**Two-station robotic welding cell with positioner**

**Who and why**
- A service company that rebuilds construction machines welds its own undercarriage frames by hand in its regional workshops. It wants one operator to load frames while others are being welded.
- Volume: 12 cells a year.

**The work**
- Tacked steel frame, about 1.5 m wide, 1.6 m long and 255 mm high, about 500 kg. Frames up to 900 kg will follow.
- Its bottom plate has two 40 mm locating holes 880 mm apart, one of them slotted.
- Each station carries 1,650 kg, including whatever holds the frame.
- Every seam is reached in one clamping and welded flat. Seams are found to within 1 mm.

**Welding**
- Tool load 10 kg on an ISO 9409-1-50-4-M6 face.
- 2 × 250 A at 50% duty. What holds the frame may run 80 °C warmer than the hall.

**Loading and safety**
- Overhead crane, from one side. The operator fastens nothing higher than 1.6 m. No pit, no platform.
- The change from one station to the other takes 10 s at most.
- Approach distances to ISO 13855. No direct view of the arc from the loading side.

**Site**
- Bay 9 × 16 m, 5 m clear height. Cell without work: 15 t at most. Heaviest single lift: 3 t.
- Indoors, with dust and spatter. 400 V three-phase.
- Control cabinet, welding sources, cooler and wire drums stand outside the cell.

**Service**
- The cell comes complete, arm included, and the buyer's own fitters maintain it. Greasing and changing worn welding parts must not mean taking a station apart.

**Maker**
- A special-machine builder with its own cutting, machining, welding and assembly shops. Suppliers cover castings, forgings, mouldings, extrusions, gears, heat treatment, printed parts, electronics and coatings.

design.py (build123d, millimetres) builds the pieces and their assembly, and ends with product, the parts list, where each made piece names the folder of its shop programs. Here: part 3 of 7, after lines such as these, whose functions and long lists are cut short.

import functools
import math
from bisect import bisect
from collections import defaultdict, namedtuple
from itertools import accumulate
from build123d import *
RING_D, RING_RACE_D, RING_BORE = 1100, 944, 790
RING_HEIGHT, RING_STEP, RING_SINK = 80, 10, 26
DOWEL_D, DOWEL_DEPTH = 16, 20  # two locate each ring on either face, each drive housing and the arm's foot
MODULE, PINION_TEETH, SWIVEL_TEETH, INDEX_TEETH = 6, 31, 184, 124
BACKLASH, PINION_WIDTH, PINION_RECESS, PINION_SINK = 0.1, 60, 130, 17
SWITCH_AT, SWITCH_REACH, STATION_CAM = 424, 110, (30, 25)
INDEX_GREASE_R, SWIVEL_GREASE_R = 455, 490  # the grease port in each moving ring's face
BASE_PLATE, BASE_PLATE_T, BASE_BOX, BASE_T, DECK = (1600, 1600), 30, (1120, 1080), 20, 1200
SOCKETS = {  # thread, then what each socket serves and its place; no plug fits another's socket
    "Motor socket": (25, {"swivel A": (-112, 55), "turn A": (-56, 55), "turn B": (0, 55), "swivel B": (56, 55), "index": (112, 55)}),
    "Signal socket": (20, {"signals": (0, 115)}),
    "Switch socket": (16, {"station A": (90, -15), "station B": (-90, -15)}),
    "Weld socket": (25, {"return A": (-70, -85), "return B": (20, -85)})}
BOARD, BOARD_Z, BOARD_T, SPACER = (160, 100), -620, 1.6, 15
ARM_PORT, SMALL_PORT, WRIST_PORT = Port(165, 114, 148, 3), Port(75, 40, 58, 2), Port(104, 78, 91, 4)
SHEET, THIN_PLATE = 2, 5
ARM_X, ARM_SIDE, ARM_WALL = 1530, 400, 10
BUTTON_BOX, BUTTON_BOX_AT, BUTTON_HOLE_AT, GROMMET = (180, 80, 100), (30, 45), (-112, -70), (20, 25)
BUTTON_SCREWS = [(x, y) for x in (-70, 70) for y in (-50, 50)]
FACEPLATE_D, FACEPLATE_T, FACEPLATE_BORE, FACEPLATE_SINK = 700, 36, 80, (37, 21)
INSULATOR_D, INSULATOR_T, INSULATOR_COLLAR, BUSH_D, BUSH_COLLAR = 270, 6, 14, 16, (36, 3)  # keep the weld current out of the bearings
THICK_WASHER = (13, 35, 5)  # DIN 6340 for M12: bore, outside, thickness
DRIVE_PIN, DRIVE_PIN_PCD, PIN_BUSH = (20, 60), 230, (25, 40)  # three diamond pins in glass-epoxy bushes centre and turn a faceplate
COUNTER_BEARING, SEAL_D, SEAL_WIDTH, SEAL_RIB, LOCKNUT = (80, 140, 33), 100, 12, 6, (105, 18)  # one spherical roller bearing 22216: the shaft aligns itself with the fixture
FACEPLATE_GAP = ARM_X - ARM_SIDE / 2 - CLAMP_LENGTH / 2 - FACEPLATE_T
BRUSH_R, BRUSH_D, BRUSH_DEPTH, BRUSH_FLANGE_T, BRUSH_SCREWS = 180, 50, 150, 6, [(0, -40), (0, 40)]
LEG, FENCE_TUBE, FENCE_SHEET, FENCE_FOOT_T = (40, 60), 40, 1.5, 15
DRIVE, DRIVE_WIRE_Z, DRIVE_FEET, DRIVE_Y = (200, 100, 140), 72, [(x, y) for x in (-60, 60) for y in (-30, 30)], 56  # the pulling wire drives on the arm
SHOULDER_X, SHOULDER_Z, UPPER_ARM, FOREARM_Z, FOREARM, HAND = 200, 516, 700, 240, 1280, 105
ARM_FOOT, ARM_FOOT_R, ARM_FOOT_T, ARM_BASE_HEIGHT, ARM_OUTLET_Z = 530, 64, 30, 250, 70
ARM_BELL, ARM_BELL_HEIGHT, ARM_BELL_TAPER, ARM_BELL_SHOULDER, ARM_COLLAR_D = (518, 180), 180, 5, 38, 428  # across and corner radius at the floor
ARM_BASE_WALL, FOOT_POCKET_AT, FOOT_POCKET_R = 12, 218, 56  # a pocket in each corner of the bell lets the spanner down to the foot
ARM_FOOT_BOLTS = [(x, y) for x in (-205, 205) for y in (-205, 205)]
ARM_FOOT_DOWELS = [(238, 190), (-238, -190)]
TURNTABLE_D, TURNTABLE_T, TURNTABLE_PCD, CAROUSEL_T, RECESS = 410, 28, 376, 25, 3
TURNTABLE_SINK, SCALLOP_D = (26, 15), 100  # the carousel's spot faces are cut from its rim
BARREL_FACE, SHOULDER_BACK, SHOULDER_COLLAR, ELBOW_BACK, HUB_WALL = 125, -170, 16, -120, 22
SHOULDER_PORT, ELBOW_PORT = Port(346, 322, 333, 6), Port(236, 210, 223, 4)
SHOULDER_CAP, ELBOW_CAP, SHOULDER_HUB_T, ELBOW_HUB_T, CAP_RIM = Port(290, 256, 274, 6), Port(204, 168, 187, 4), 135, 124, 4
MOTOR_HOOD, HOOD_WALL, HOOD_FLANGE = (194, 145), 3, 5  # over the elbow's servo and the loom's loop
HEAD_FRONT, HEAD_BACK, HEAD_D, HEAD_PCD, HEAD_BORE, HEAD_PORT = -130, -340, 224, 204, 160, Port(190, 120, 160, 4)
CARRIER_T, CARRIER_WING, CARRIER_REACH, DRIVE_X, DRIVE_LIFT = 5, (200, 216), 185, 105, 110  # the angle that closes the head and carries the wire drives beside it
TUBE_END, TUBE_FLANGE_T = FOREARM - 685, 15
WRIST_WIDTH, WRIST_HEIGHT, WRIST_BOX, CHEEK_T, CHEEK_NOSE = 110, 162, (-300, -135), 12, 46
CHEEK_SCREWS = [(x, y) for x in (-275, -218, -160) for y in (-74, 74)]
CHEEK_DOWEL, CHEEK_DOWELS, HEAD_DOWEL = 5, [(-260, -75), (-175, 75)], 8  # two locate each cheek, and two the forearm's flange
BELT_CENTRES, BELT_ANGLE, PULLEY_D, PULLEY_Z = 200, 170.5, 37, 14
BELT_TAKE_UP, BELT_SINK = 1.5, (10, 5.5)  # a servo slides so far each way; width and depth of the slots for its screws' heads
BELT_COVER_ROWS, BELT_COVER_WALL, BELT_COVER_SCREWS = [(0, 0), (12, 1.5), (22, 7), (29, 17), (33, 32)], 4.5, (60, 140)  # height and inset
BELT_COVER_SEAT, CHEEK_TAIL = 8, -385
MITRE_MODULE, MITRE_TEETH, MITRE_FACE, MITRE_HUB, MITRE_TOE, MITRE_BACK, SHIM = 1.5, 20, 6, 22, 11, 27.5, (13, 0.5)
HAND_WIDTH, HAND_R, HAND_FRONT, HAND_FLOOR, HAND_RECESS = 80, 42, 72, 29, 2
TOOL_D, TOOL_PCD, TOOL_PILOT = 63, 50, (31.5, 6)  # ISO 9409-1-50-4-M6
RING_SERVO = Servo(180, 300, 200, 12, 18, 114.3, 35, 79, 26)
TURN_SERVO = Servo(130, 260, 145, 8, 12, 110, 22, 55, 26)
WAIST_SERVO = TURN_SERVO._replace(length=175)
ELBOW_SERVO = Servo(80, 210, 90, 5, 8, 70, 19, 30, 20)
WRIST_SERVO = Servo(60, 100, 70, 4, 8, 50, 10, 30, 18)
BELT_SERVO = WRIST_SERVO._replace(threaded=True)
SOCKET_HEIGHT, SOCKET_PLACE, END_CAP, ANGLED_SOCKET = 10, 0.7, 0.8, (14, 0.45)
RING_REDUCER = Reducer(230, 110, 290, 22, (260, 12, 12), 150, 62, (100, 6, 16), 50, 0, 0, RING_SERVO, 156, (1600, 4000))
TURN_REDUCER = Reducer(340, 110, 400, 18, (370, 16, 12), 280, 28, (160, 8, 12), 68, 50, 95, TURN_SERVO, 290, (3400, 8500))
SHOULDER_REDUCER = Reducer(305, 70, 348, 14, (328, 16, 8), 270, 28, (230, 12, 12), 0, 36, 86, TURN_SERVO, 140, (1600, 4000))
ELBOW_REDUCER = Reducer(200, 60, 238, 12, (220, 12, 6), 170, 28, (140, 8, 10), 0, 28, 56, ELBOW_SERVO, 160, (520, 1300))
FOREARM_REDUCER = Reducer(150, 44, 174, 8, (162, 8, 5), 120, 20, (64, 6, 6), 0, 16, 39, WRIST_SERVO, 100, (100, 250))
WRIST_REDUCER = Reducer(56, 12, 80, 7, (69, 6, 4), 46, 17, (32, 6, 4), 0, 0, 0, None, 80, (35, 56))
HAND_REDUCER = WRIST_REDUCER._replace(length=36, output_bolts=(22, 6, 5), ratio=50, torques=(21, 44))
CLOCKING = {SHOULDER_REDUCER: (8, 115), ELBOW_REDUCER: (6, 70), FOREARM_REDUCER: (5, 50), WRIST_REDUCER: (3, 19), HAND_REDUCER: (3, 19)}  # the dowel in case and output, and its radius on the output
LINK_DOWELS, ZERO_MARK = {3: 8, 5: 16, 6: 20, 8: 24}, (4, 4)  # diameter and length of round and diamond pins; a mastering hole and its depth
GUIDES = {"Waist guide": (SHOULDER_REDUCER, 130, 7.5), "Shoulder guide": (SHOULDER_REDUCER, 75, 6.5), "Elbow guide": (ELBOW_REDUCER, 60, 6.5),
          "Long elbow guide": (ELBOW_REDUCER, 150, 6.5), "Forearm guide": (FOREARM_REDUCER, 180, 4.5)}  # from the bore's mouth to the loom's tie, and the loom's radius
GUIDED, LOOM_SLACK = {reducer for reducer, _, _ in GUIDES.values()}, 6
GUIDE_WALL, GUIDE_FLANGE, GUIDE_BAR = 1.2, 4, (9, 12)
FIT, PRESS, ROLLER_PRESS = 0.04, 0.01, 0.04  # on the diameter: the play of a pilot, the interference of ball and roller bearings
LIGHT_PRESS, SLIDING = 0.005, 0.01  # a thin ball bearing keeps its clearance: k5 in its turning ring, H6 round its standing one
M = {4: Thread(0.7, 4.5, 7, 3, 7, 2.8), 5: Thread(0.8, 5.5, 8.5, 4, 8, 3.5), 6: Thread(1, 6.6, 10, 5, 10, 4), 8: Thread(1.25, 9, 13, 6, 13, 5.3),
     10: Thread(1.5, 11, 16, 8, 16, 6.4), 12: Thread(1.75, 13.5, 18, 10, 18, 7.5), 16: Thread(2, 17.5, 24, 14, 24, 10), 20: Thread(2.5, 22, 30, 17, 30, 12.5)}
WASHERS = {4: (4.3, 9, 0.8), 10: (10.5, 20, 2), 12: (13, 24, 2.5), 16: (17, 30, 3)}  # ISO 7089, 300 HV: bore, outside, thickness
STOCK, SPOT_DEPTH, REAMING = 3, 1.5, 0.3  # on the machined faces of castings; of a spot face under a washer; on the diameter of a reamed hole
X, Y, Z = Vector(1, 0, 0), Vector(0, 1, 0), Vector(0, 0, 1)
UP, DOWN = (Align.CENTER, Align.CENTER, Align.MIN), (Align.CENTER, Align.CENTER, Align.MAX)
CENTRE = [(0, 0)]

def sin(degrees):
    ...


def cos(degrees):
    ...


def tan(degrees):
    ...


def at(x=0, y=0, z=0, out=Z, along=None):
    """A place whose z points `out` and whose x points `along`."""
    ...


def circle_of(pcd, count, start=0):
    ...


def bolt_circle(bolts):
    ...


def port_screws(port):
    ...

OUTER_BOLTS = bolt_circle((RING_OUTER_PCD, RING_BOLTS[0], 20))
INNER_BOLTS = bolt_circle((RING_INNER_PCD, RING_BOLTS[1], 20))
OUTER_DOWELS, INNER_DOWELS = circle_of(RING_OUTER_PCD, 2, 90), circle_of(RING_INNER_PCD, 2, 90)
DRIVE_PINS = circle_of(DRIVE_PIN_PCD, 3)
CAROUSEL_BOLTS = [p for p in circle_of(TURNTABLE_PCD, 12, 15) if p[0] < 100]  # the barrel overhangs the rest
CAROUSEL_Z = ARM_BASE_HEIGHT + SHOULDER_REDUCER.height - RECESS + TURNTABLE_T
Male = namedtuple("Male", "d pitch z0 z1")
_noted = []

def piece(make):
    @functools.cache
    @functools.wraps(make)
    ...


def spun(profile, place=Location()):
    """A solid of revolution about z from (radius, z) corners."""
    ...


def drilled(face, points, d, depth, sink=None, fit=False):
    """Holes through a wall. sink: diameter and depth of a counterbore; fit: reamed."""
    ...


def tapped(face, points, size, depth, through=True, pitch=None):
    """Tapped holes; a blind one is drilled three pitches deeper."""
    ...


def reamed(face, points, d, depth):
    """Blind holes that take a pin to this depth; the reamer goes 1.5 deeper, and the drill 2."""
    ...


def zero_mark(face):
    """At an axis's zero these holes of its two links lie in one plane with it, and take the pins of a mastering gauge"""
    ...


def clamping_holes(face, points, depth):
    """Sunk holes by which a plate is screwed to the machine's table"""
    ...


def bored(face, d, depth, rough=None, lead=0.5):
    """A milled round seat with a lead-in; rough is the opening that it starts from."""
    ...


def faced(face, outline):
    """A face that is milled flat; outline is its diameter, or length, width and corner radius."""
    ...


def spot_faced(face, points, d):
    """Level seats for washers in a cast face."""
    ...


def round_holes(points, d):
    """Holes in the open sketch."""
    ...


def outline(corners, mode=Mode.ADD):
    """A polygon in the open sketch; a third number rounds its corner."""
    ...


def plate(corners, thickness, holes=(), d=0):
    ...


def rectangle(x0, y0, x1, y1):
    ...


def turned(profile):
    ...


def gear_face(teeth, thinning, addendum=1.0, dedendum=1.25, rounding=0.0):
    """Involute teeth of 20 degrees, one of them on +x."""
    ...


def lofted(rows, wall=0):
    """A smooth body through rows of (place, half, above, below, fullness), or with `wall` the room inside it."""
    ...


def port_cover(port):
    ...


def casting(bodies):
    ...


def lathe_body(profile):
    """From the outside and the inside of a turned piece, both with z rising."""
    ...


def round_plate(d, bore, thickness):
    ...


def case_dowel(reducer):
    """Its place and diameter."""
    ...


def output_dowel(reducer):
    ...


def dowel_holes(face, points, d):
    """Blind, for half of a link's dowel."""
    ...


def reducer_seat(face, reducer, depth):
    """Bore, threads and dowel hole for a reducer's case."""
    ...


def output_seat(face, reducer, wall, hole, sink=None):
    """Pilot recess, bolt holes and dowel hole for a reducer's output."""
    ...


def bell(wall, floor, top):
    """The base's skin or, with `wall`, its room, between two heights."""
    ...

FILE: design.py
@functools.cache
def arm_base_casting():
    with BuildPart() as skin:
        with BuildSketch():
            RectangleRounded(ARM_FOOT, ARM_FOOT, ARM_FOOT_R)
        extrude(amount=ARM_FOOT_T, taper=2)
        add(bell(0, ARM_FOOT_T - 10, ARM_BASE_HEIGHT))
    with BuildPart() as room:
        add(bell(ARM_BASE_WALL, -2 * STOCK, ARM_BASE_HEIGHT - 28))
        Cylinder(SHOULDER_REDUCER.body / 2 - STOCK, ARM_BASE_HEIGHT + 10, align=UP)
    return skin.part, room.part


@piece
def make_arm_base():
    top = at(z=ARM_BASE_HEIGHT)
    with BuildPart() as part:
        casting(arm_base_casting())
        clamping_holes(at(out=-Z), [(x, y) for x in (-186, 186) for y in (-243, 243)], ARM_FOOT_T)
        faced(at(out=-Z), (ARM_FOOT, ARM_FOOT, ARM_FOOT_R))
        faced(top, ARM_COLLAR_D)
        reducer_seat(top, SHOULDER_REDUCER, 30)
        drilled(at(out=-Z), ARM_FOOT_BOLTS, M[20].clear, ARM_FOOT_T)
        drilled(at(z=ARM_FOOT_T), ARM_FOOT_DOWELS, DOWEL_D, ARM_FOOT_T, fit=True)
        drilled(at(-ARM_BELL[0] / 2 + 4, 0, ARM_OUTLET_Z, -X), CENTRE, 40, 20)
        zero_mark(at(-ARM_COLLAR_D / 2 - 0.5, 0, ARM_BASE_HEIGHT - 16, -X))
    return part.part


@piece
def make_turntable():
    top = at(z=TURNTABLE_T)
    with BuildPart() as part:
        add(round_plate(TURNTABLE_D, 80, TURNTABLE_T))
        for face in (at(out=-Z), top):
            faced(face, TURNTABLE_D)
        bored(at(out=-Z), SHOULDER_REDUCER.output, RECESS, rough=80)
        drilled(top, bolt_circle(SHOULDER_REDUCER.output_bolts), M[12].clear, TURNTABLE_T - RECESS, sink=TURNTABLE_SINK)
        tapped(top, CAROUSEL_BOLTS, 10, TURNTABLE_T)
        drilled(top, CAROUSEL_DOWELS, 10, TURNTABLE_T, fit=True)
        dowel_holes(at(z=RECESS, out=-Z), *output_dowel(SHOULDER_REDUCER))
        zero_mark(at(-TURNTABLE_D / 2, 0, TURNTABLE_T / 2, -X))
    return part.part


CAROUSEL_DOWELS = circle_of(TURNTABLE_PCD, 2, 90)
SCALLOPS = [tuple(v * (TURNTABLE_PCD + SCALLOP_D - WASHERS[10][1] - 4) / TURNTABLE_PCD for v in p) for p in CAROUSEL_BOLTS]
SHOULDER_AXIS = at(SHOULDER_X, 0, SHOULDER_Z - CAROUSEL_Z, Y, Z)
ELBOW_AXIS = at(0, 0, 0, Y, X)


def barrel(place, reducer, port, back, collar=0):
    """Outer body and room of a joint's barrel: the reducer sits at its front and a cover at its back. collar: how far its front half swells."""
    front, rim, inside, seat = reducer.flange / 2, port.cover / 2, port.hole / 2, reducer.body / 2 - STOCK
    swell = [(front + 2, -44, 40), (front + 2 + collar, -24, 24), (front + 4 + collar, 0), (front + collar, 80, 40), (front + 1, 100, 6)] if collar else [(front + 4, 0)]
    hollow = [(inside, -36, 30), (inside + collar, -14, 30), (inside + collar, 66, 12)] if collar else [(inside, BARREL_FACE - 42)]
    skin = place * turned([(0, back), (rim, back), *swell, (front, BARREL_FACE), (0, BARREL_FACE)])
    room = place * turned([(0, back - 10), (inside, back - 10), *hollow, (seat, BARREL_FACE - 28), (seat, BARREL_FACE + 10), (0, BARREL_FACE + 10)])
    return skin, room


def barrel_seats(place, reducer, port, back):
    front, rear = place * Pos(0, 0, BARREL_FACE), place * at(z=back, out=-Z)
    faced(rear, port.cover)
    faced(front, reducer.flange)
    reducer_seat(front, reducer, 42)
    tapped(rear, port_screws(port), 5, 10, through=False)
    zero_mark(at(place.position.X + reducer.flange / 2 + 0.5, BARREL_FACE - 14, place.position.Z, X))


CAROUSEL_NECK = [(at(x, 0, z), half, above, below, fullness) for x, z, half, above, below, fullness in  # flares from the turntable, and runs up into the barrel's back
                 ((20, 12, 180, 150, 160, 2.1), (46, 58, 166, 118, 140, 2.3), (92, 120, 168, 112, 136, 2.6), (146, 195, 170, 110, 142, 2.9), (188, 280, 156, 104, 146, 3.2))]


@functools.cache
def carousel_casting():
    outer, inner = barrel(SHOULDER_AXIS, SHOULDER_REDUCER, SHOULDER_PORT, SHOULDER_BACK, SHOULDER_COLLAR)
    with BuildPart() as skin:
        Cone(TURNTABLE_D / 2 + 5, TURNTABLE_D / 2 + 3, CAROUSEL_T, align=UP)
        fillet(skin.edges().group_by(Axis.Z)[-1], 6)
        add(lofted(CAROUSEL_NECK))
        add(outer)
    with BuildPart() as room:
        add(lofted(CAROUSEL_NECK, 16))
        add(inner)
        with Locations((20, 0, -10)):
            Cylinder(80, 30, align=UP)
    return skin.part, room.part

@piece
def make_carousel():
    with BuildPart() as part:
        casting(carousel_casting())
        barrel_seats(SHOULDER_AXIS, SHOULDER_REDUCER, SHOULDER_PORT, SHOULDER_BACK)
        faced(at(out=-Z), TURNTABLE_D + 10)
        drilled(at(out=-Z), CAROUSEL_BOLTS, M[10].clear, CAROUSEL_T)
        spot_faced(at(z=CAROUSEL_T), SCALLOPS, SCALLOP_D)
        drilled(at(out=-Z), CAROUSEL_DOWELS, 10, CAROUSEL_T, fit=True)
    return part.part


COLLAR_HOLE = END_CAP * TURN_SERVO.flange + 8


@piece
def make_shoulder_cover():
    with BuildPart() as part:
        add(port_cover(SHOULDER_PORT))
        with BuildSketch():
            with Locations((SHOULDER_REDUCER.offset, 0)):
                Circle(COLLAR_HOLE / 2)
        extrude(amount=SHEET, mode=Mode.SUBTRACT)
    return part.part


# The upper arm runs along x from the shoulder; z = 0 is its inner side.
UPPER_ARM_PARTING = 58
UPPER_ARM_HUBS = [(0, SHOULDER_REDUCER, SHOULDER_CAP, SHOULDER_HUB_T), (UPPER_ARM, ELBOW_REDUCER, ELBOW_CAP, ELBOW_HUB_T)]
UPPER_ARM_ROWS = [(at(x, 0, UPPER_ARM_PARTING, X), half, above, below, 3.5) for x, half, above, below in
                  ((40, 146, 66, 50), (190, 132, 73, 52), (350, 116, 74, 52), (510, 106, 67, 52), (665, 104, 56, 50))]
LOOM_HOLE = 70


@functools.cache
def upper_arm_casting():
    with BuildPart() as skin:
        add(lofted(UPPER_ARM_ROWS))
        for x, _, cap, high in UPPER_ARM_HUBS:
            r = cap.cover / 2
            add(at(x, along=Y) * turned([(0, 0), (r, 0), (r + 1, 3), (r + 14, 5, 10), (r + 17, UPPER_ARM_PARTING, 60), (r + 14, high - 5, 10), (r + 1, high - 3), (r, high), (0, high)]))
    with BuildPart() as room:
        add(lofted([(place, half, above, 44, fullness) for place, half, above, _, fullness in UPPER_ARM_ROWS], 10))
        for x, _, cap, high in UPPER_ARM_HUBS:
            add(at(x, along=-X if x == 0 else X) * turned([(0, -10), (LOOM_HOLE / 2, -10), (LOOM_HOLE / 2, HUB_WALL), (cap.hole / 2, HUB_WALL, 3), (cap.hole / 2, high + 10), (0, high + 10)]))
    return skin.part, room.part


@piece
def make_upper_arm():
    with BuildPart() as part:
        casting(upper_arm_casting())
        for x, reducer, cap, high in UPPER_ARM_HUBS:
            faced(at(x, 0, high), cap.cover)
            tapped(at(x, 0, high), port_screws(cap), 5, 10, through=False)
            faced(at(x, out=-Z), cap.cover)
            output_seat(at(x, out=-Z, along=-X if x else X), reducer, HUB_WALL, LOOM_HOLE)
            spot_faced(at(x, 0, HUB_WALL), bolt_circle(reducer.output_bolts), WASHERS[reducer.output_bolts[2]][1] + 1)
            zero_mark(at(x, cap.cover / 2 + 15, HUB_WALL, Y))
    return part.part


def cap_profile(cap):
    crown = cap.pcd / 2 - 8
    return [(cap.cover / 2, 0), (cap.cover / 2, CAP_RIM), (crown, CAP_RIM), (crown - 10, CAP_RIM + 8)], []


def joint_cap(cap):
    with BuildPart() as part:
        lathe_body(cap_profile(cap))
        drilled(at(z=CAP_RIM), port_screws(cap), M[5].clear, CAP_RIM)
    return part.part


@piece
def make_shoulder_cap():
    return joint_cap(SHOULDER_CAP)


@piece
def make_elbow_cap():
    return joint_cap(ELBOW_CAP)


ELBOW_NECK = [(at(x, 0, z, Vector(-cos(rise), 0, sin(rise)), Vector(sin(rise), 0, cos(rise))), half, left, right, 2.6) for x, z, rise, half, left, right in
              ((-20, 6, 18, 92, 44, 106), (-130, 50, 28, 60, 26, 104), (-215, 120, 52, 58, 26, 100), (-250, 228, 80, 66, 44, 90))]
HEAD_FACE, HEAD_REAR = at(HEAD_FRONT, 0, FOREARM_Z, X, Z), at(HEAD_BACK, 0, FOREARM_Z, -X, Z)


@functools.cache
def elbow_housing_casting():
    outer, inner = barrel(ELBOW_AXIS, ELBOW_REDUCER, ELBOW_PORT, ELBOW_BACK)
    r, length, bore = HEAD_D / 2, HEAD_FRONT - HEAD_BACK, HEAD_BORE / 2 - STOCK
    with BuildPart() as skin:
        add(outer)
        add(lofted(ELBOW_NECK))
        add(HEAD_FACE * turned([(0, 0), (r, 0), (r, -26), (r - 10, -38), (r - 10, -56), (r + 4, -74, 8), (r + 4, 24 - length, 16), (r - 16, -length), (0, -length)]))
    with BuildPart() as room:
        add(inner)
        add(lofted(ELBOW_NECK, 11))
        add(spun([(0, 10), (bore, 10), (bore, -30), (r - 22, -44), (r - 22, -60), (r - 8, -80), (r - 8, 36 - length), (60, 24 - length), (60, -10 - length), (0, -10 - length)], HEAD_FACE))
    return skin.part, room.part


@piece
def make_elbow_housing():
    with BuildPart() as part:
        casting(elbow_housing_casting())
        barrel_seats(ELBOW_AXIS, ELBOW_REDUCER, ELBOW_PORT, ELBOW_BACK)
        tapped(HEAD_REAR, port_screws(HEAD_PORT), 8, 15, through=False)
        faced(HEAD_FACE, HEAD_D)
        tapped(HEAD_FACE, HEAD_BOLTS, 8, 19, through=False)
        dowel_holes(HEAD_FACE, HEAD_DOWELS, HEAD_DOWEL)
    return part.part


@piece
def make_elbow_cover():
    """The hood over the servo's tail, with four ribs; the loom turns back in it."""
    (d, high), wall, rim = MOTOR_HOOD, HOOD_WALL, ELBOW_PORT.cover / 2
    r, cap, step = d / 2, d / 2 - 18, high - 40
    with BuildPart() as part:
        add(turned([(r - wall, 0), (rim, 0), (rim, HOOD_FLANGE), (r, HOOD_FLANGE, 2), (r, step, 9), (cap, step, 4), (cap, high, 14), (0, high),
                    (0, high - wall), (cap - wall, high - wall, 11), (cap - wall, step - wall, 7), (r - wall, step - wall, 6)]))
        with BuildSketch(Plane.XZ, Plane.YZ):
            for side in (-1, 1):
                outline([(side * (r - 1), HOOD_FLANGE), (side * (rim - 4), HOOD_FLANGE), (side * (r + 4), step - 14, 3), (side * (r - 1), step - 10)])
        extrude(amount=wall, both=True)
        drilled(at(z=HOOD_FLANGE), port_screws(ELBOW_PORT), M[5].clear, HOOD_FLANGE)
    return part.part


@piece
def make_drive_carrier():
    """z = 0 is its back, and -y is up. Its wing is bent forward beside the head: there the drives pass the shoulder when the forearm swings overhead."""
    t, side, (long, wide), r = CARRIER_T, CARRIER_REACH, CARRIER_WING, HEAD_PORT.cover / 2
    half, root = wide / 2, 6 * t
    with BuildPart() as part:
        with BuildSketch(Plane.XZ):
            outline([(-r, 0), (side, 0, 2 * t), (side, root), (side - t, root), (side - t, t, t), (-r, t)])
        extrude(amount=half, both=True)
        fillet(part.edges().filter_by(Axis.Z).group_by(Axis.X)[0], r)
        with BuildSketch(Plane.YZ.offset(side)):
            outline([(half, root), (half, root + 15, 10), (half - DRIVE_LIFT, long + t, 15), (-half - DRIVE_LIFT, long + t, 15), (-half - DRIVE_LIFT, root, 12)])
        extrude(amount=-t)
        with Locations(*(at(*p, t) for p in port_screws(HEAD_PORT))):
            Cylinder(M[8].clear / 2, t, align=DOWN, mode=Mode.SUBTRACT)
        with Locations(*(seat * Pos(*p) for seat in WIRE_DRIVE_SEATS for p in DRIVE_FEET)):
            Cylinder(M[6].clear / 2, t, align=DOWN, mode=Mode.SUBTRACT)
    return part.part


HEAD_BOLTS, HEAD_DOWELS = circle_of(HEAD_PCD, 8, -22.5), circle_of(HEAD_PCD, 2, 90)
WIRE_DRIVE_SEATS = [at(CARRIER_REACH, y - DRIVE_LIFT, CARRIER_T + DRIVE_X, X, Z) for y in (DRIVE_Y, -DRIVE_Y)]


@functools.cache
def forearm_casting():
    """Along z from its flange."""
    length, nose, seat = TUBE_END - HEAD_FRONT, FOREARM_REDUCER.flange / 2, FOREARM_REDUCER.body / 2
    skin = turned([(0, 0), (HEAD_D / 2, 0), (HEAD_D / 2, TUBE_FLANGE_T), (89.5, TUBE_FLANGE_T, 2.5), (nose - 3, length - 50), (nose, length - 36), (nose, length), (0, length)])
    room = turned([(0, -10), (seat + 7, -10), (seat + 1.5, length - 44), (seat - STOCK, length - 30), (seat - STOCK, length + 10), (0, length + 10)])
    return skin, room


@piece
def make_forearm():
    front = at(z=TUBE_END - HEAD_FRONT)
    with BuildPart() as part:
        casting(forearm_casting())
        faced(front, FOREARM_REDUCER.flange)
        reducer_seat(front, FOREARM_REDUCER, FOREARM_REDUCER.length)
        faced(at(out=-Z), HEAD_D)
        drilled(at(out=-Z), HEAD_BOLTS, M[8].clear, TUBE_FLANGE_T)
        drilled(at(out=-Z), HEAD_DOWELS, HEAD_DOWEL, TUBE_FLANGE_T, fit=True)
        zero_mark(front * at(FOREARM_REDUCER.flange / 2, 0, -20, X))
    return part.part


# The wrist's pieces are drawn about the point where axes 4 and 5 cross.
WRIST_ROOT = at(TUBE_END + FOREARM_REDUCER.height - RECESS - FOREARM, out=-X, along=Z)
WRIST_NOSE = at(WRIST_BOX[1] + 6, out=X)
WRIST_SIDES = [at(0, side * WRIST_WIDTH / 2, 0, Y * side) for side in (1, -1)]
WRIST_ROWS = [(at(x, out=X, along=-Z), high, wide, wide, fullness) for x, high, wide, fullness in
              ((-560, 74, 74, 2), (-475, 66, 60, 2.2), (-390, 72, 52, 2.6), (-305, 90, 51, 3), (-220, 96, 51, 3), (-140, 88, 51, 3))]
WRIST_WALL = 15


@functools.cache
def wrist_body_casting():
    rear, front = WRIST_BOX
    r = FOREARM_REDUCER.flange / 2
    fins = [corner for z in (-22, -48, -74) for corner in ((r, z), (r - 8, z - 2), (r - 8, z - 10), (r, z - 12))]
    with BuildPart() as skin:
        with BuildSketch(Plane.XZ):
            with Locations(((rear + front) / 2, 0)):
                RectangleRounded(front - rear + 4, WRIST_HEIGHT + 4, 12)
        extrude(amount=WRIST_WIDTH / 2, both=True, taper=2)
        add(lofted(WRIST_ROWS))
        add(spun([(0, 0), (r, 0), *fins, (r, -100), (60, -135), (0, -135)], WRIST_ROOT))
        add(spun(rectangle(0, -12, WRIST_PORT.cover / 2, 0), WRIST_NOSE))
    with BuildPart() as room:
        with BuildSketch(Plane.XZ):
            with Locations(((rear + front) / 2, 0)):
                RectangleRounded(front - rear - 24, WRIST_HEIGHT - 26, 8)
        extrude(amount=WRIST_WIDTH / 2 + 10, both=True)
        add(lofted(WRIST_ROWS[:-1], 8))
        add(spun([(0, -WRIST_WALL), (r - 16, -WRIST_WALL), (r - 16, -104), (58, -122), (0, -122)], WRIST_ROOT))
        add(spun(rectangle(0, -30, WRIST_PORT.hole / 2, 10), WRIST_NOSE))
    return skin.part, room.part


@piece
def make_wrist_body():
    rear, front = WRIST_BOX
    with BuildPart() as part:
        casting(wrist_body_casting())
        faced(WRIST_NOSE, WRIST_PORT.cover)
        tapped(WRIST_NOSE, port_screws(WRIST_PORT), 5, 10, through=False)
        faced(WRIST_ROOT, FOREARM_REDUCER.flange)
        output_seat(WRIST_ROOT, FOREARM_REDUCER, WRIST_WALL, 0)
        bored(WRIST_ROOT * Pos(0, 0, -RECESS), 44, WRIST_WALL - RECESS, rough=0)
        for side in WRIST_SIDES:
            faced(side * Pos((rear + front) / 2, 0), (front - rear, WRIST_HEIGHT, 10))
            tapped(side, CHEEK_SCREWS, 5, 12, through=False)
            dowel_holes(side, CHEEK_DOWELS, CHEEK_DOWEL)
        zero_mark(WRIST_ROOT * at(FOREARM_REDUCER.flange / 2, 0, -10, X))
    return part.part


def along_belt(distance):
    return distance * cos(BELT_ANGLE), distance * sin(BELT_ANGLE)


BELT_MOTOR = Pos(*along_belt(BELT_CENTRES)) * Rot(0, 0, BELT_ANGLE - 180)  # +x runs along the belt to the wrist's axis
BELT_SCREWS = circle_of(BELT_SERVO.pcd, 4, 45)


def cheek_outline(inset=0):
    """In the open sketch: a drop that runs from the neck over the servo to the wrist's axis."""
    (rear, front), half = WRIST_BOX, WRIST_HEIGHT / 2
    outline([(x, side * y, r) for side in (-1, 1) for x, y, r in ((CHEEK_TAIL, 38, 42), (rear - 10, half, 70), (front, half, 160), (CHEEK_NOSE, 36, 40))[::-side]])
    if inset:
        offset(amount=-inset)


@piece
def make_wrist_cheek():
    """z = 0 lies on the wrist body; the second cheek is the same, turned over."""
    top, motor = at(z=CHEEK_T), BELT_MOTOR * Pos(0, 0, CHEEK_T)
    with BuildPart() as part:
        with BuildSketch():
            cheek_outline()
        extrude(amount=CHEEK_T)
        bored(top, WRIST_REDUCER.body, CHEEK_T)
        bored(motor, BELT_SERVO.pilot + 2 * BELT_TAKE_UP, CHEEK_T)
        tapped(top, bolt_circle(WRIST_REDUCER.bolts) + [along_belt(d) for d in BELT_COVER_SCREWS], 4, CHEEK_T)
        for width, depth in (BELT_SINK, (M[4].clear, CHEEK_T)):  # the servo slides to tension the belt, and is screwed fast from outside, beside the belt
            with BuildSketch(Plane(motor)):
                with Locations(*BELT_SCREWS):
                    SlotCenterToCenter(2 * BELT_TAKE_UP, width)
            extrude(amount=-depth, mode=Mode.SUBTRACT)
        drilled(top, CHEEK_SCREWS, M[5].clear, CHEEK_T, sink=(10, 6))
        drilled(top, CHEEK_DOWELS, CHEEK_DOWEL, CHEEK_T, fit=True)
        drilled(top, *case_dowel(WRIST_REDUCER), CHEEK_T, fit=True)
        zero_mark(at(CHEEK_NOSE, 0, CHEEK_T / 2, X))
    return part.part


def crown(wall):
    """The belt cover's skin or, with `wall`, its room."""
    high = BELT_COVER_ROWS[-1][0]
    with BuildPart() as part:
        for z, inset in BELT_COVER_ROWS:
            with BuildSketch(Plane.XY.offset(z * (1 - wall / high) if z else -2 * wall)):
                cheek_outline(inset + wall * (1 - z / high))
        loft()
    return part.part


@functools.cache
def belt_cover_casting():
    """Each screw lies in a pocket, over a boss that stands on the cheek."""
    screws = [along_belt(d) for d in BELT_COVER_SCREWS]
    with BuildPart() as skin:
        add(crown(0))
        with Locations(*((*p, BELT_COVER_SEAT) for p in screws)):
            Cone(5.5, 7.5, 30, align=UP, mode=Mode.SUBTRACT)
    with BuildPart() as room:
        add(crown(BELT_COVER_WALL))
        with Locations(*((*p, -10) for p in screws)):
            Cone(9, 12, 50, align=UP, mode=Mode.SUBTRACT)
    return skin.part, room.part


@piece
def make_belt_cover():
    """Covers the whole cheek, and rounds the wrist off; z = 0 lies on the cheek."""
    with BuildPart() as part:
        casting(belt_cover_casting())
        faced(at((CHEEK_TAIL + CHEEK_NOSE) / 2, out=-Z), (CHEEK_NOSE - CHEEK_TAIL, WRIST_HEIGHT, 30))
        drilled(at(out=-Z), [(x, -y) for x, y in map(along_belt, BELT_COVER_SCREWS)], M[4].clear, BELT_COVER_SEAT)
    return part.part


HAND_FACE = at(HAND_FRONT, out=X)


@piece
def make_hand():
    driven, carried = at(0, HAND_WIDTH / 2, 0, Y), at(0, -HAND_WIDTH / 2, 0, -Y)
    with BuildPart() as part:
        with BuildSketch(Plane.XZ):
            Circle(HAND_R)
            outline(rectangle(0, -HAND_R, HAND_FRONT, HAND_R))
        extrude(amount=HAND_WIDTH / 2, both=True)
        bored(carried, 47 - PRESS, 12, rough=0)  # bearing 6005
        bored(carried * Pos(0, 0, -12), 42, HAND_WIDTH / 2 + HAND_FLOOR - 12, rough=0, lead=0)
        bored(driven, WRIST_REDUCER.output, HAND_RECESS, rough=0)
        drilled(driven * Pos(0, 0, -HAND_RECESS), bolt_circle(WRIST_REDUCER.output_bolts), M[4].clear, HAND_WIDTH / 2 - HAND_FLOOR - HAND_RECESS)
        dowel_holes(driven * Pos(0, 0, -HAND_RECESS), *output_dowel(WRIST_REDUCER))
        faced(HAND_FACE, (HAND_WIDTH, 2 * HAND_R, 0))
        bored(HAND_FACE, HAND_REDUCER.body, HAND_REDUCER.length + 1, rough=0)
        bored(HAND_FACE * Pos(0, 0, -HAND_REDUCER.length - 1), 38, HAND_FRONT - HAND_REDUCER.length, rough=0, lead=0)
        tapped(HAND_FACE, bolt_circle(HAND_REDUCER.bolts), 4, 11, through=False)
        dowel_holes(HAND_FACE, *case_dowel(HAND_REDUCER))
        zero_mark(carried * Pos(HAND_FRONT - 12, 0))  # serves axes 5 and 6
    return part.part


def wrist_spigot_profile(grinding=0.0):
    pilot, flange, thick, gap = (WRIST_REDUCER.body - FIT) / 2, WRIST_REDUCER.flange / 2, WRIST_REDUCER.flange_t, (WRIST_WIDTH - HAND_WIDTH) / 2
    journal, seat, shoulder = (25 + PRESS) / 2 + grinding, (22 + SLIDING) / 2 - grinding, gap - 0.5  # the reducer alone locates the hand
    outside = [(pilot - 0.5, -CHEEK_T), (pilot, 0.5 - CHEEK_T), (pilot, 0), (flange, 0), (flange, thick), (15, thick), (15, shoulder), (journal, shoulder), (journal, gap + 11.5), (12, gap + 12)]
    nose = (19 + SLIDING) / 2 - grinding
    return outside, [(11.5, -CHEEK_T), (seat, 0.5 - CHEEK_T), (seat, 6 - CHEEK_T), (8.5, 6 - CHEEK_T), (8.5, gap + 7), (nose, gap + 7), (nose, gap + 11.5), (10, gap + 12)]


@piece
def make_wrist_spigot():
    """Carries the hand's bearing 6005 outside and the wrist shaft's 6900 and 6800 inside"""
    with BuildPart() as part:
        lathe_body(wrist_spigot_profile())
        drilled(at(z=WRIST_REDUCER.flange_t), bolt_circle(WRIST_REDUCER.bolts), M[4].clear, WRIST_REDUCER.flange_t)
    return part.part


WRIST_SHAFT = WRIST_WIDTH / 2 + WRIST_SERVO.reach - MITRE_TOE
SHAFT_FLAT = 16


def flat_on(d, z0, z1):
    """The flat on +x by which a shaft drives."""
    with Locations((0.4 * d, 0, z0)):
        Box(d, d, z1 - z0, align=(Align.MIN, Align.CENTER, Align.MIN), mode=Mode.SUBTRACT)


def wrist_shaft_profile():
    r, journal, seat = (WRIST_SERVO.shaft - FIT / 2) / 2, (WRIST_SERVO.shaft + LIGHT_PRESS) / 2, WRIST_WIDTH / 2 + CHEEK_T - MITRE_TOE
    nose = MITRE_BACK + SHIM[1] - MITRE_TOE
    journals = [p for z0, z1 in ((nose + 1, nose + 5), (seat - 6, seat)) for p in ((r, z0 - 1), (journal, z0), (journal, z1), (r, z1 + 1))]  # tight in both inner rings
    return [(r - 0.5, 0), (r, 0.5), *journals, (r, WRIST_SHAFT - 0.5), (r - 0.5, WRIST_SHAFT)], []


@piece
def make_wrist_shaft():
    with BuildPart() as part:
        lathe_body(wrist_shaft_profile())
        flat_on(WRIST_SERVO.shaft, 0, SHAFT_FLAT)
        flat_on(WRIST_SERVO.shaft, WRIST_SHAFT - SHAFT_FLAT, WRIST_SHAFT)
    return part.part


TOOL_T = HAND - HAND_FRONT - HAND_REDUCER.height
TOOL_WEB = TOOL_T - TOOL_PILOT[1] - HAND_REDUCER.output_bolts[2] - 0.5  # the screws' heads lie inside the pilot's wall and below its depth


def tool_flange_profile():
    r, seat, pilot = TOOL_D / 2, HAND_REDUCER.output / 2, TOOL_PILOT[0] / 2
    return ([(r - 0.5, -HAND_RECESS), (r, 0.5 - HAND_RECESS), (r, TOOL_T - 0.5), (r - 0.5, TOOL_T)],
            [(seat + 0.5, -HAND_RECESS), (seat, 0.5 - HAND_RECESS), (seat, 0), (6.5, 0), (6.5, TOOL_WEB), (pilot, TOOL_WEB), (pilot, TOOL_T - 0.3), (pilot + 0.3, TOOL_T)])


@piece
def make_tool_flange():
    top = at(z=TOOL_T)
    with BuildPart() as part:
        lathe_body(tool_flange_profile())
        drilled(at(z=TOOL_WEB), bolt_circle(HAND_REDUCER.output_bolts), M[5].clear, TOOL_WEB)
        tapped(top, circle_of(TOOL_PCD, 4, 45), 6, TOOL_T + HAND_RECESS)
        drilled(top, [(TOOL_PCD / 2, 0)], 6, TOOL_T + HAND_RECESS, fit=True)
        dowel_holes(at(out=-Z), *output_dowel(HAND_REDUCER))
        zero_mark(at(-TOOL_D / 2, 0, TOOL_T / 2, -X))
    return part.part


@piece
def make_wrist_cover():
    return port_cover(WRIST_PORT)


def guide_screws(reducer):
    return [((reducer.bore / 2 + 6) * cos(angle), (reducer.bore / 2 + 6) * sin(angle)) for angle in (125, 235)]


def loom_guide(name):
    """One in each mouth of a hollow reducer: together they line its bore, and each holds the loom on the axis by a tie round its bar"""
    (reducer, high, loom), (thick, wide) = GUIDES[name], GUIDE_BAR
    r = reducer.bore / 2
    tube, deep = r - 0.3, (reducer.length + reducer.height) / 2 - 0.5
    with BuildPart() as part:
        with BuildSketch():
            Circle(r + 11)
            outline(rectangle(0, -2 * r - 11, 2 * r + 11, 2 * r + 11), Mode.SUBTRACT)  # the servo stands on this side
            Circle(r + 0.6)
            round_holes(CENTRE, 2 * tube - 0.2)
        extrude(amount=GUIDE_FLANGE)
        add(turned([(tube - GUIDE_WALL, -deep, 0.6), (tube, -deep, 0.5), (tube, GUIDE_FLANGE), (tube - GUIDE_WALL, GUIDE_FLANGE, 1)]))
        with BuildSketch(Plane.XZ):
            outline([(-r - 10, 0), (-r - 0.5, 0), (-r - 0.5, 10), (-loom, high - 12), (-loom, high + 8, 2), (-loom - thick, high + 8, 2), (-loom - thick, high - 10), (-r - 10, 12)])
        extrude(amount=wide / 2, both=True)
        drilled(at(z=GUIDE_FLANGE), guide_screws(reducer), M[5].clear, GUIDE_FLANGE)
    return part.part


@piece
def make_waist_guide():
    return loom_guide("Waist guide")


@piece
def make_shoulder_guide():
    return loom_guide("Shoulder guide")


@piece
def make_elbow_guide():
    return loom_guide("Elbow guide")


@piece
def make_long_elbow_guide():
    return loom_guide("Long elbow guide")


@piece
def make_forearm_guide():
    return loom_guide("Forearm guide")


# =====================================================================================================================

SCREW_NAMES = {"ISO4762": "Cap screw", "ISO4017": "Hex bolt", "ISO7380": "Button screw", "ISO4026": "Set screw", "anchor": "Anchor"}
ABOVE_FLOOR = {20: BASE_PLATE_T, 12: FENCE_FOOT_T, 8: THIN_PLATE}


def hexagon(flats, z0, z1):
    return Solid.extrude(Face(Wire.make_polygon([(*p, z0) for p in circle_of(flats / cos(30), 6)])), (0, 0, z1 - z0))


def rod(d, z0, z1, place=Location()):
    return spun(rectangle(0, z0, d / 2, z1), place)


@functools.cache
def make_screw(kind, size, length):
    thread = M[size]
    with BuildPart() as part:
        add(rod(size, -ABOVE_FLOOR[size] if kind == "anchor" else -length, 0))
        if kind == "ISO4762":
            add(rod(thread.head, 0, size))
            add(hexagon(thread.key, 0.45 * size, size), mode=Mode.SUBTRACT)
        elif kind == "ISO7380":
            rim = {5: 4.75, 6: 5.25}[size]
            add(spun([(0, 0), (rim, 0), (0.9 * rim, 0.22 * size), (0.4 * rim, 0.55 * size), (0, 0.55 * size)]))
            add(hexagon(0.6 * size, 0.2 * size, size), mode=Mode.SUBTRACT)
        elif kind == "ISO4026":
            add(hexagon(size / 2, -0.6 * size, 0), mode=Mode.SUBTRACT)
        else:
            add(hexagon(thread.flats, 0, thread.high))
    return part.part


@functools.cache
def make_washer(size):
    bore, outside, thickness = WASHERS[size]
    return turned(rectangle(bore / 2, 0, outside / 2, thickness))


def nut(size, height):
    with BuildPart() as part:
        add(hexagon(M[size].flats, 0, height))
        add(rod(size, 0, height), mode=Mode.SUBTRACT)
    return part.part


@piece
def make_nut_m10():
    return nut(10, 8.4)


@piece
def make_lug_nut():
    with BuildPart() as part:
        add(nut(10, 8.4))
        add(turned([(5, 8.4), (7.5, 8.4), (6.4, 11.4), (5, 11.4)]))  # the collar with its nylon insert
    return part.part


@piece
def make_nut_m5():
    return nut(5, 4.7)


def dowel(d, length):
    return turned([(0, 0), (0.4 * d, 0), (d / 2, d / 10), (d / 2, length - d / 10), (0.4 * d, length), (0, length)])


def diamond_pin(d, length):
    """Round where it is pressed in. Its head bears on two lands at +y and -y only, so it takes up an error of distance along x."""
    half = length / 2
    with BuildPart() as part:
        add(dowel(d, length))
        with BuildSketch(Plane.XY.offset(half)):
            Circle(d)
            Polygon((0.35 * d, 0), (0, 0.9 * d), (-0.35 * d, 0), (0, -0.9 * d), align=None, mode=Mode.SUBTRACT)
        extrude(amount=half, mode=Mode.SUBTRACT)
        add(turned(rectangle(0.42 * d, half, d, half + d / 10)), mode=Mode.SUBTRACT)
    return part.part


@piece
def make_arm_dowel():
    return dowel(16, 60)


@piece
def make_drive_pin():
    return diamond_pin(*DRIVE_PIN)


@piece
def make_joint_dowel():
    return dowel(DOWEL_D, 2 * DOWEL_DEPTH)


@piece
def make_tool_dowel():
    return dowel(6, 14)


@functools.cache
def make_link_dowel(d):
    return dowel(d, LINK_DOWELS[d])


@functools.cache
def make_diamond_pin(d):
    return diamond_pin(d, LINK_DOWELS[d])


@piece
def make_carousel_dowel():
    return dowel(10, 40)


def threaded_rod(d, pitch, z0, z1):
    _noted.append(Male(d, pitch, z0, z1))
    add(rod(d, z0, z1))


@piece
def make_eye_bolt():
    """DIN 580 M20."""
    with BuildPart() as part:
        add(turned([(0, 0), (20, 0), (20, 8), (12, 14), (0, 14)]))
        with Locations(at(z=36, out=X)):
            Torus(28, 7)
        threaded_rod(20, M[20].pitch, -30, 0)
    return part.part


def raceway(r, z0, z1, middle, rib):
    """The line between two rings that their rollers hold together, with z rising."""
    return [(r, z0), (r, middle - rib), (r + rib, middle), (r, middle + rib), (r, z1)]


def slewing_ring(outer, moving):
    """The standing ring has sunk bolt holes; the moving one has threads and the teeth, with a gap on +x."""
    z0 = RING_STEP * moving
    z1, race = z0 + RING_HEIGHT - RING_STEP, RING_RACE_D / 2 + 0.05 * outer
    line = raceway(race, z0, z1, RING_HEIGHT / 2, 12)
    with BuildPart() as part:
        if outer and moving:
            extrude(gear_face(SWIVEL_TEETH, BACKLASH / 2).moved(Pos(0, 0, z0) * Rot(0, 0, 180 / SWIVEL_TEETH)), z1 - z0, dir=Z)
            add(spun([(0, z0), *line, (0, z1)]), mode=Mode.SUBTRACT)
        elif moving:
            add(spun([(0, z0), *line, (0, z1)]))
            extrude(gear_face(INDEX_TEETH, -BACKLASH / 2, 1.25, 0.8), RING_HEIGHT, dir=Z, mode=Mode.SUBTRACT)
        else:
            rim = (RING_D if outer else RING_BORE) / 2
            add(spun([(rim, z0), *line, (rim, z1)]))
        bolts = OUTER_BOLTS if outer else INNER_BOLTS
        if moving:
            tapped(at(z=z1), bolts, 20, 44, through=False)
            drilled(at(z=z1), [(-SWIVEL_GREASE_R if outer else -INDEX_GREASE_R, 0)], 6, RING_HEIGHT / 2)
        else:
            drilled(at(z=z1), bolts, M[20].clear, z1, sink=(33, RING_SINK))
        reamed(at(z=z1) if moving else at(out=-Z), OUTER_DOWELS if outer else INNER_DOWELS, DOWEL_D, DOWEL_DEPTH)
    return part.part


@piece
def make_index_ring_race():
    return slewing_ring(outer=True, moving=False)


@piece
def make_index_ring_gear():
    return slewing_ring(outer=False, moving=True)


@piece
def make_swivel_ring_race():
    return slewing_ring(outer=False, moving=False)


@piece
def make_swivel_ring_gear():
    return slewing_ring(outer=True, moving=True)


def rotor_profile(servo, play=0.0):
    """Shaft, magnet drum, brake disc and encoder disc."""
    shaft, corners = servo.shaft / 2 + play, []
    for start, end, size in ((0.9, 0.88, 0.25), (0.76, 0.72, 0.33), (0.62, 0.16, 0.28)):
        z0, z1, r = -start * servo.length - play, -end * servo.length + play, size * servo.flange + 10 * play
        corners += [(shaft, z0), (r, z0), (r, z1), (shaft, z1)]
    return [(0, -0.93 * servo.length - play), (shaft, -0.93 * servo.length - play), *corners, (shaft, servo.reach), (0, servo.reach)]


def servo_socket(servo):
    """On a flank; angled toward the tail in the elbow's barrel, and on the tail of the servo that lies in the forearm's tube."""
    if servo is ELBOW_SERVO:
        return at(-servo.flange / 2 - ANGLED_SOCKET[0], 0, -ANGLED_SOCKET[1] * servo.length, -Z)
    if servo is WRIST_SERVO:
        return at(z=-servo.length - SOCKET_HEIGHT, out=-Z)
    return at(-servo.flange / 2 - SOCKET_HEIGHT, 0, -SOCKET_PLACE * servo.length, -X)


def servo_stator(servo):
    holes = circle_of(servo.pcd, 4, 45)
    with BuildPart() as part:
        with BuildSketch():
            Rectangle(servo.flange, servo.flange)
            Circle(servo.pcd / 2 + 1.15 * servo.screw, mode=Mode.INTERSECT)
        extrude(amount=-servo.plate)
        if servo.threaded:
            tapped(at(), holes, servo.screw, servo.plate)
        else:
            drilled(at(), holes, M[servo.screw].clear, servo.plate)
        with BuildSketch():
            Rectangle(servo.flange, servo.flange)
            Rectangle(*[servo.pcd - M[servo.screw].head - 2] * 2, rotation=45, mode=Mode.INTERSECT)
        extrude(amount=-0.82 * servo.length)
        add([rod(END_CAP * servo.flange, -servo.length, 0), rod(servo.pilot - FIT, 0, 3), rod(servo.socket, -SOCKET_HEIGHT - 1, 0, servo_socket(servo))])
        if servo is ELBOW_SERVO:
            with Locations(servo_socket(servo) * Pos(0, 0, -SOCKET_HEIGHT - ANGLED_SOCKET[0])):
                Box(*[2 * ANGLED_SOCKET[0]] * 3)
        add(spun(rotor_profile(servo, 0.05)), mode=Mode.SUBTRACT)
    return part.part


def servo_rotor(servo):
    with BuildPart() as part:
        add(spun(rotor_profile(servo)))
        flat_on(servo.shaft, servo.reach - SHAFT_FLAT, servo.reach)
    return part.part


def drive_bore(d, z0, z1, flat):
    """The hole for a shaft that has a flat between the two heights."""
    with BuildPart() as part:
        add(rod(d + FIT, z0, z1))
        flat_on(d + FIT, *flat)
    return part.part


def reducer_race(reducer, play):
    """The output's outside, from the gear stage to the front."""
    floor = (reducer.servo.reach if reducer.servo else 3) + 4 - reducer.length
    return [(0, floor - play), *raceway((reducer.output - FIT) / 2 + play, floor - play, reducer.height, reducer.flange_t / 4, reducer.flange_t / 3)]


def input_reach(reducer):
    """From the flange of a strain wave reducer to the end of its input shaft."""
    return HAND_FRONT - MITRE_TOE if reducer is HAND_REDUCER else WRIST_SERVO.reach


def input_profile(reducer, play=0.0):
    back, servo = -reducer.length, reducer.servo
    if servo:
        return rectangle(0, back + 6 - play, servo.shaft / 2 + 7 + play, back + servo.reach + 3.5 + 20 * play)
    shaft = WRIST_SERVO.shaft / 2 + play
    return [(0, -input_reach(reducer)), (shaft, -input_reach(reducer)), (shaft, back + 3 - play), (18 + play, back + 3 - play), (18 + play, back + 6.9 + 2 * play), (0, back + 6.9 + 2 * play)]


def reducer_shell(reducer):
    nose = reducer.flange_t + (20 if reducer is RING_REDUCER else 0)
    add([rod(reducer.body - FIT, -reducer.length, nose), rod(reducer.flange, 0, reducer.flange_t)])
    drilled(at(z=reducer.flange_t), bolt_circle(reducer.bolts), M[reducer.bolts[2]].clear, reducer.flange_t)
    add(spun([*reducer_race(reducer, 0.05), (0, reducer.height)]), mode=Mode.SUBTRACT)


def reducer_case(reducer):
    servo, back = reducer.servo, -reducer.length
    with BuildPart() as part:
        reducer_shell(reducer)
        add(spun(input_profile(reducer, 0.05), Pos(reducer.offset, 0)), mode=Mode.SUBTRACT)
        if servo:
            add([rod(servo.pilot, back, back + 3.5, Pos(reducer.offset, 0)), rod(servo.shaft + 2, back, back + 7, Pos(reducer.offset, 0))], mode=Mode.SUBTRACT)
            tapped(at(reducer.offset, 0, back, -Z), circle_of(servo.pcd, 4, 45), servo.screw, 2 * servo.screw + 3, through=False)
        if reducer.bore:
            add(rod(reducer.bore, back, 0), mode=Mode.SUBTRACT)
        if reducer in GUIDED:
            tapped(at(z=back, out=-Z), guide_screws(reducer), 5, 11, through=False)
        if reducer in CLOCKING:
            place, d = case_dowel(reducer)
            drilled(at(z=reducer.flange_t), place, d + FIT / 2, reducer.flange_t)
    return part.part

def reducer_output(reducer):
    size = reducer.output_bolts[2]
    with BuildPart() as part:
        add(spun([*reducer_race(reducer, 0), (0, reducer.height)]))
        if reducer.pilot:
            add(rod(reducer.pilot - FIT, 0, reducer.height + 10))
        if reducer.bore:
            add(rod(reducer.bore, -reducer.length, reducer.height + 10), mode=Mode.SUBTRACT)
        if reducer in GUIDED:
            tapped(at(z=reducer.height), guide_screws(reducer), 5, 11, through=False)
        tapped(at(z=reducer.height), bolt_circle(reducer.output_bolts), size, 2 * size + 4, through=False)
        if reducer in CLOCKING:
            dowel_holes(at(z=reducer.height), *output_dowel(reducer))
        if reducer is TURN_REDUCER:
            reamed(at(z=reducer.height), DRIVE_PINS, DRIVE_PIN[0], DRIVE_PIN[1] / 2)
    return part.part


def reducer_input(reducer):
    with BuildPart() as part:
        add(spun(input_profile(reducer)))
        if reducer.servo:
            end = reducer.servo.reach - reducer.length + 1
            add(drive_bore(reducer.servo.shaft, -reducer.length, end, (end - SHAFT_FLAT, end)), mode=Mode.SUBTRACT)
        else:
            flat_on(WRIST_SERVO.shaft, -input_reach(reducer), SHAFT_FLAT - input_reach(reducer))
    return part.part


@piece
def make_ring_servo_stator():
    return servo_stator(RING_SERVO)


@piece
def make_ring_servo_rotor():
    return servo_rotor(RING_SERVO)


@piece
def make_turn_servo_stator():
    return servo_stator(TURN_SERVO)


@piece
def make_turn_servo_rotor():
    return servo_rotor(TURN_SERVO)


@piece
def make_waist_servo_stator():
    return servo_stator(WAIST_SERVO)


@piece
def make_waist_servo_rotor():
    return servo_rotor(WAIST_SERVO)


@piece
def make_elbow_servo_stator():
    return servo_stator(ELBOW_SERVO)


@piece
def make_elbow_servo_rotor():
    return servo_rotor(ELBOW_SERVO)


@piece
def make_wrist_servo_stator():
    return servo_stator(WRIST_SERVO)


@piece
def make_wrist_servo_rotor():
    return servo_rotor(WRIST_SERVO)


@piece
def make_belt_servo_stator():
    return servo_stator(BELT_SERVO)


@piece
def make_belt_servo_rotor():
    return servo_rotor(BELT_SERVO)


@piece
def make_ring_reducer_case():
    return reducer_case(RING_REDUCER)


@piece
def make_ring_reducer_output():
    return reducer_output(RING_REDUCER)


@piece
def make_ring_reducer_input():
    return reducer_input(RING_REDUCER)


@piece
def make_turn_reducer_case():
    return reducer_case(TURN_REDUCER)


@piece
def make_turn_reducer_output():
    return reducer_output(TURN_REDUCER)


@piece
def make_turn_reducer_input():
    return reducer_input(TURN_REDUCER)


@piece
def make_shoulder_reducer_case():
    return reducer_case(SHOULDER_REDUCER)


@piece
def make_shoulder_reducer_output():
    return reducer_output(SHOULDER_REDUCER)


@piece
def make_shoulder_reducer_input():
    return reducer_input(SHOULDER_REDUCER)


@piece
def make_elbow_reducer_case():
    return reducer_case(ELBOW_REDUCER)


@piece
def make_elbow_reducer_output():
    return reducer_output(ELBOW_REDUCER)


@piece
def make_elbow_reducer_input():
    return reducer_input(ELBOW_REDUCER)


@piece
def make_forearm_reducer_case():
    return reducer_case(FOREARM_REDUCER)


@piece
def make_forearm_reducer_output():
    return reducer_output(FOREARM_REDUCER)


@piece
def make_forearm_reducer_input():
    return reducer_input(FOREARM_REDUCER)


@piece
def make_wrist_reducer_case():
    return reducer_case(WRIST_REDUCER)


@piece
def make_wrist_reducer_output():
    return reducer_output(WRIST_REDUCER)


@piece
def make_wrist_reducer_input():
    return reducer_input(WRIST_REDUCER)


@piece
def make_hand_reducer_case():
    return reducer_case(HAND_REDUCER)


@piece
def make_hand_reducer_output():
    return reducer_output(HAND_REDUCER)


@piece
def make_hand_reducer_input():
    with BuildPart() as part:
        add([reducer_input(HAND_REDUCER), rod(SHIM[0], MITRE_BACK + SHIM[1] - HAND_FRONT, -HAND_REDUCER.length - 0.5)])
    return part.part


@piece
def make_mitre_gear():
    """The apex of its pitch cone is the origin; a tooth and the set screw lie on +x."""
    pitch_r = MITRE_MODULE * MITRE_TEETH / 2
    cone = pitch_r / cos(45)
    toe = 1 - MITRE_FACE / cone

    def heel(height):
        """Radius and z on the back cone, so many modules above the pitch circle."""
        return pitch_r + height * MITRE_MODULE * cos(45), pitch_r - height * MITRE_MODULE * sin(45)

    def flank(height, side, tooth, z):
        pressure = math.acos(min(cone * cos(20) / (cone + height * MITRE_MODULE), 1))
        half = (math.pi * MITRE_MODULE / 2 - 0.03) / (2 * cone) + tan(20) - math.radians(20) - math.tan(pressure) + pressure
        angle, (r, back) = 360 * tooth / MITRE_TEETH + side * math.degrees(half) / cos(45), heel(height)
        return Vector(r * cos(angle), r * sin(angle), back) * (z / back)

    def gap(tooth, z):
        left, right = ([flank(height, side, tooth + (side < 0), z) for height in (-1.25, -0.8, 0, 1.1)] for side in (1, -1))
        return Wire([Edge.make_three_point_arc(*left[:0:-1]), Edge.make_line(left[1], left[0]), Edge.make_line(left[0], right[0]), Edge.make_line(right[0], right[1]),
                     Edge.make_three_point_arc(*right[1:]), Edge.make_line(right[-1], left[-1])])

    tip, rim, bore, hub = heel(1), heel(-2), WRIST_SERVO.shaft / 2, MITRE_HUB / 2
    with BuildPart() as part:
        add(turned([(bore, toe * rim[1]), (toe * rim[0], toe * rim[1]), (toe * tip[0], toe * tip[1]), tip, rim, (hub, rim[1]), (hub, MITRE_BACK), (bore, MITRE_BACK)]))
        add([Solid.make_loft([gap(k, z) for z in (0.6 * pitch_r, 1.12 * pitch_r)], ruled=True) for k in range(MITRE_TEETH)], mode=Mode.SUBTRACT)
        tapped(at(hub, 0, MITRE_BACK - 5, X), CENTRE, 4, 7)
    return part.part


@piece
def make_mitre_shim():
    return turned(rectangle(WRIST_SERVO.shaft / 2 + 0.05, 0, SHIM[0] / 2, SHIM[1]))


def bearing_ring(bore, outside, width, split, outer):
    return turned(rectangle(split / 2 + 0.05, 0, outside / 2, width) if outer else rectangle(bore / 2, 0, split / 2, width))


def roller_ring(bore, outside, width, split, outer):
    """The inner ring is drawn with its rollers, which run in the outer one's hollow."""
    rim = (outside if outer else bore) / 2
    return turned([(rim, 0), *raceway(split / 2 + 0.05 * outer, 0, width, width / 2, width / 4), (rim, width)])


@piece
def make_counter_bearing_inner():
    return roller_ring(*COUNTER_BEARING, 108, outer=False)


@piece
def make_counter_bearing_outer():
    return roller_ring(*COUNTER_BEARING, 108, outer=True)


@piece
def make_hand_bearing_inner():
    return bearing_ring(25, 47, 12, 32, outer=False)


@piece
def make_hand_bearing_outer():
    return bearing_ring(25, 47, 12, 32, outer=True)


@piece
def make_shaft_bearing_inner():
    return bearing_ring(10, 22, 6, 14, outer=False)


@piece
def make_shaft_bearing_outer():
    return bearing_ring(10, 22, 6, 14, outer=True)


@piece
def make_mitre_bearing_inner():
    return bearing_ring(10, 19, 5, 13, outer=False)


@piece
def make_mitre_bearing_outer():
    return bearing_ring(10, 19, 5, 13, outer=True)


@piece
def make_shaft_seal():
    lip, rim = SEAL_D / 2, (COUNTER_BEARING[1] + 0.3) / 2  # its rubber rim is oversize
    return turned([(rim, 0), (rim, SEAL_WIDTH), (lip + 3, SEAL_WIDTH), (lip, 6), (lip, 4), (lip + 5, 4), (lip + 5, 9), (rim - 3, 9), (rim - 3, 0)])


@piece
def make_locknut():
    with BuildPart() as part:
        Cylinder(LOCKNUT[0] / 2, LOCKNUT[1], align=UP)
        with PolarLocations(LOCKNUT[0] / 2, 4):
            Box(8, 10, LOCKNUT[1], align=UP, mode=Mode.SUBTRACT)
        tapped(at(z=LOCKNUT[1]), CENTRE, COUNTER_BEARING[0], LOCKNUT[1], pitch=2)
    return part.part


@piece
def make_brush_holder():
    """Screwed to the inside of the arm's wall: it comes out through the hand hole, with the fixture in place."""
    with BuildPart() as part:
        with BuildSketch(Plane.XY.offset(-ARM_WALL)):
            RectangleRounded(BRUSH_D + 8, 100, 12)
            round_holes(BRUSH_SCREWS, M[6].clear)
        extrude(amount=-BRUSH_FLANGE_T)
        add(rod(BRUSH_D, -BRUSH_DEPTH, FACEPLATE_GAP - 6))
        threaded_rod(10, 1.5, -BRUSH_DEPTH - 18, -BRUSH_DEPTH)
        add(rod(40.1, -20, FACEPLATE_GAP), mode=Mode.SUBTRACT)
    return part.part


@piece
def make_weld_brush():
    return turned(rectangle(0, -20, 20, FACEPLATE_GAP))


@piece
def make_insulating_bush():
    bore, sleeve, (collar, thickness) = 12.5 / 2, (BUSH_D - 0.3) / 2, BUSH_COLLAR
    end = FACEPLATE_SINK[1] - FACEPLATE_T - INSULATOR_T + 2
    return turned([(bore, end), (sleeve, end), (sleeve, 0), (collar / 2, 0), (collar / 2, thickness), (bore, thickness)])


@piece
def make_pin_bush():
    bore, seat, length = (DRIVE_PIN[0] + FIT) / 2, (PIN_BUSH[0] + ROLLER_PRESS) / 2, PIN_BUSH[1]
    return turned([(bore + 0.5, 0), (seat - 0.5, 0), (seat, 1), (seat, length), (bore, length), (bore, 1)])


@piece
def make_thick_washer():
    bore, outside, thickness = THICK_WASHER
    return turned(rectangle(bore / 2, 0, outside / 2, thickness))


@piece
def make_lubricator():
    with BuildPart() as part:
        add(turned([(0, 0), (10, 0), (10, 8), (24, 20), (24, 62, 6), (0, 62)]))
        threaded_rod(10, 1, -12, 0)
    return part.part


def proximity_switch(reach):
    with BuildPart() as part:
        add([hexagon(24, 0, 5), rod(18, 0, reach), rod(12, -BASE_T - 12, 0)])
        threaded_rod(18, 1, -BASE_T, 0)
    return part.part


@piece
def make_position_switch():
    return proximity_switch(SWITCH_REACH)


@piece
def make_station_switch():
    return proximity_switch(SWITCH_REACH - STATION_CAM[1])


SOCKET_DEPTH, STUD_ROOT = 28, 10


def bulkhead_socket(name, outside, inside):
    """A feed-through with a mouth at its outer end."""
    thread, _ = SOCKETS[name]
    with BuildPart() as part:
        add([hexagon(thread + 5, 0, 6), rod(outside, 0, 24), rod(inside, -SOCKET_DEPTH, 0)])
        threaded_rod(thread, 1.5, -STUD_ROOT, 0)
        add(rod(0.8 * outside, 10, 24), mode=Mode.SUBTRACT)
    return part.part


@piece
def make_motor_socket():
    return bulkhead_socket("Motor socket", 23, 22)


@piece
def make_signal_socket():
    return bulkhead_socket("Signal socket", 17, 17)


@piece
def make_switch_socket():
    return bulkhead_socket("Switch socket", 12, 12)


@piece
def make_weld_socket():
    with BuildPart() as part:
        add(bulkhead_socket("Weld socket", 23, 10))
        threaded_rod(10, 1.5, -SOCKET_DEPTH, -STUD_ROOT)
    return part.part


@piece
def make_button_box():
    """Stands on z = 0 with its buttons toward +y and its socket toward -x."""
    length, high, deep = BUTTON_BOX
    with BuildPart() as part:
        Box(length, high, deep, align=UP)
        fillet(part.edges().filter_by(Axis.Y), 6)
        add(plate(rectangle(10 - length / 2, -high / 2 - 20, length / 2 - 10, high / 2 + 20), 3, BUTTON_SCREWS, M[5].clear))
        tapped(at(0, high / 2, deep / 2, Y), CENTRE, 22, 16, through=False, pitch=1)
        tapped(at(0, high / 2, deep / 2, Y), [(-55, 0), (55, 0)], 22, 16, through=False, pitch=1)
        add(rod(12, 0, 10, at(-length / 2, 0, deep / 2, -X)))
    return part.part


def button(profile):
    with BuildPart() as part:
        add(turned(profile))
        threaded_rod(22, 1, -12, 0)
    return part.part


@piece
def make_stop_button():
    return button([(0, 0), (15, 0), (15, 16), (21, 16), (21, 30, 8), (0, 32)])


@piece
def make_push_button():
    return button([(0, 0), (15, 0), (15, 10), (11, 10), (11, 13), (0, 13)])


@piece
def make_board_spacer():
    with BuildPart() as part:
        add(hexagon(7, 0, SPACER))
        threaded_rod(4, 0.7, -8, 0)
        tapped(at(z=SPACER), CENTRE, 4, 9, through=False)
    return part.part
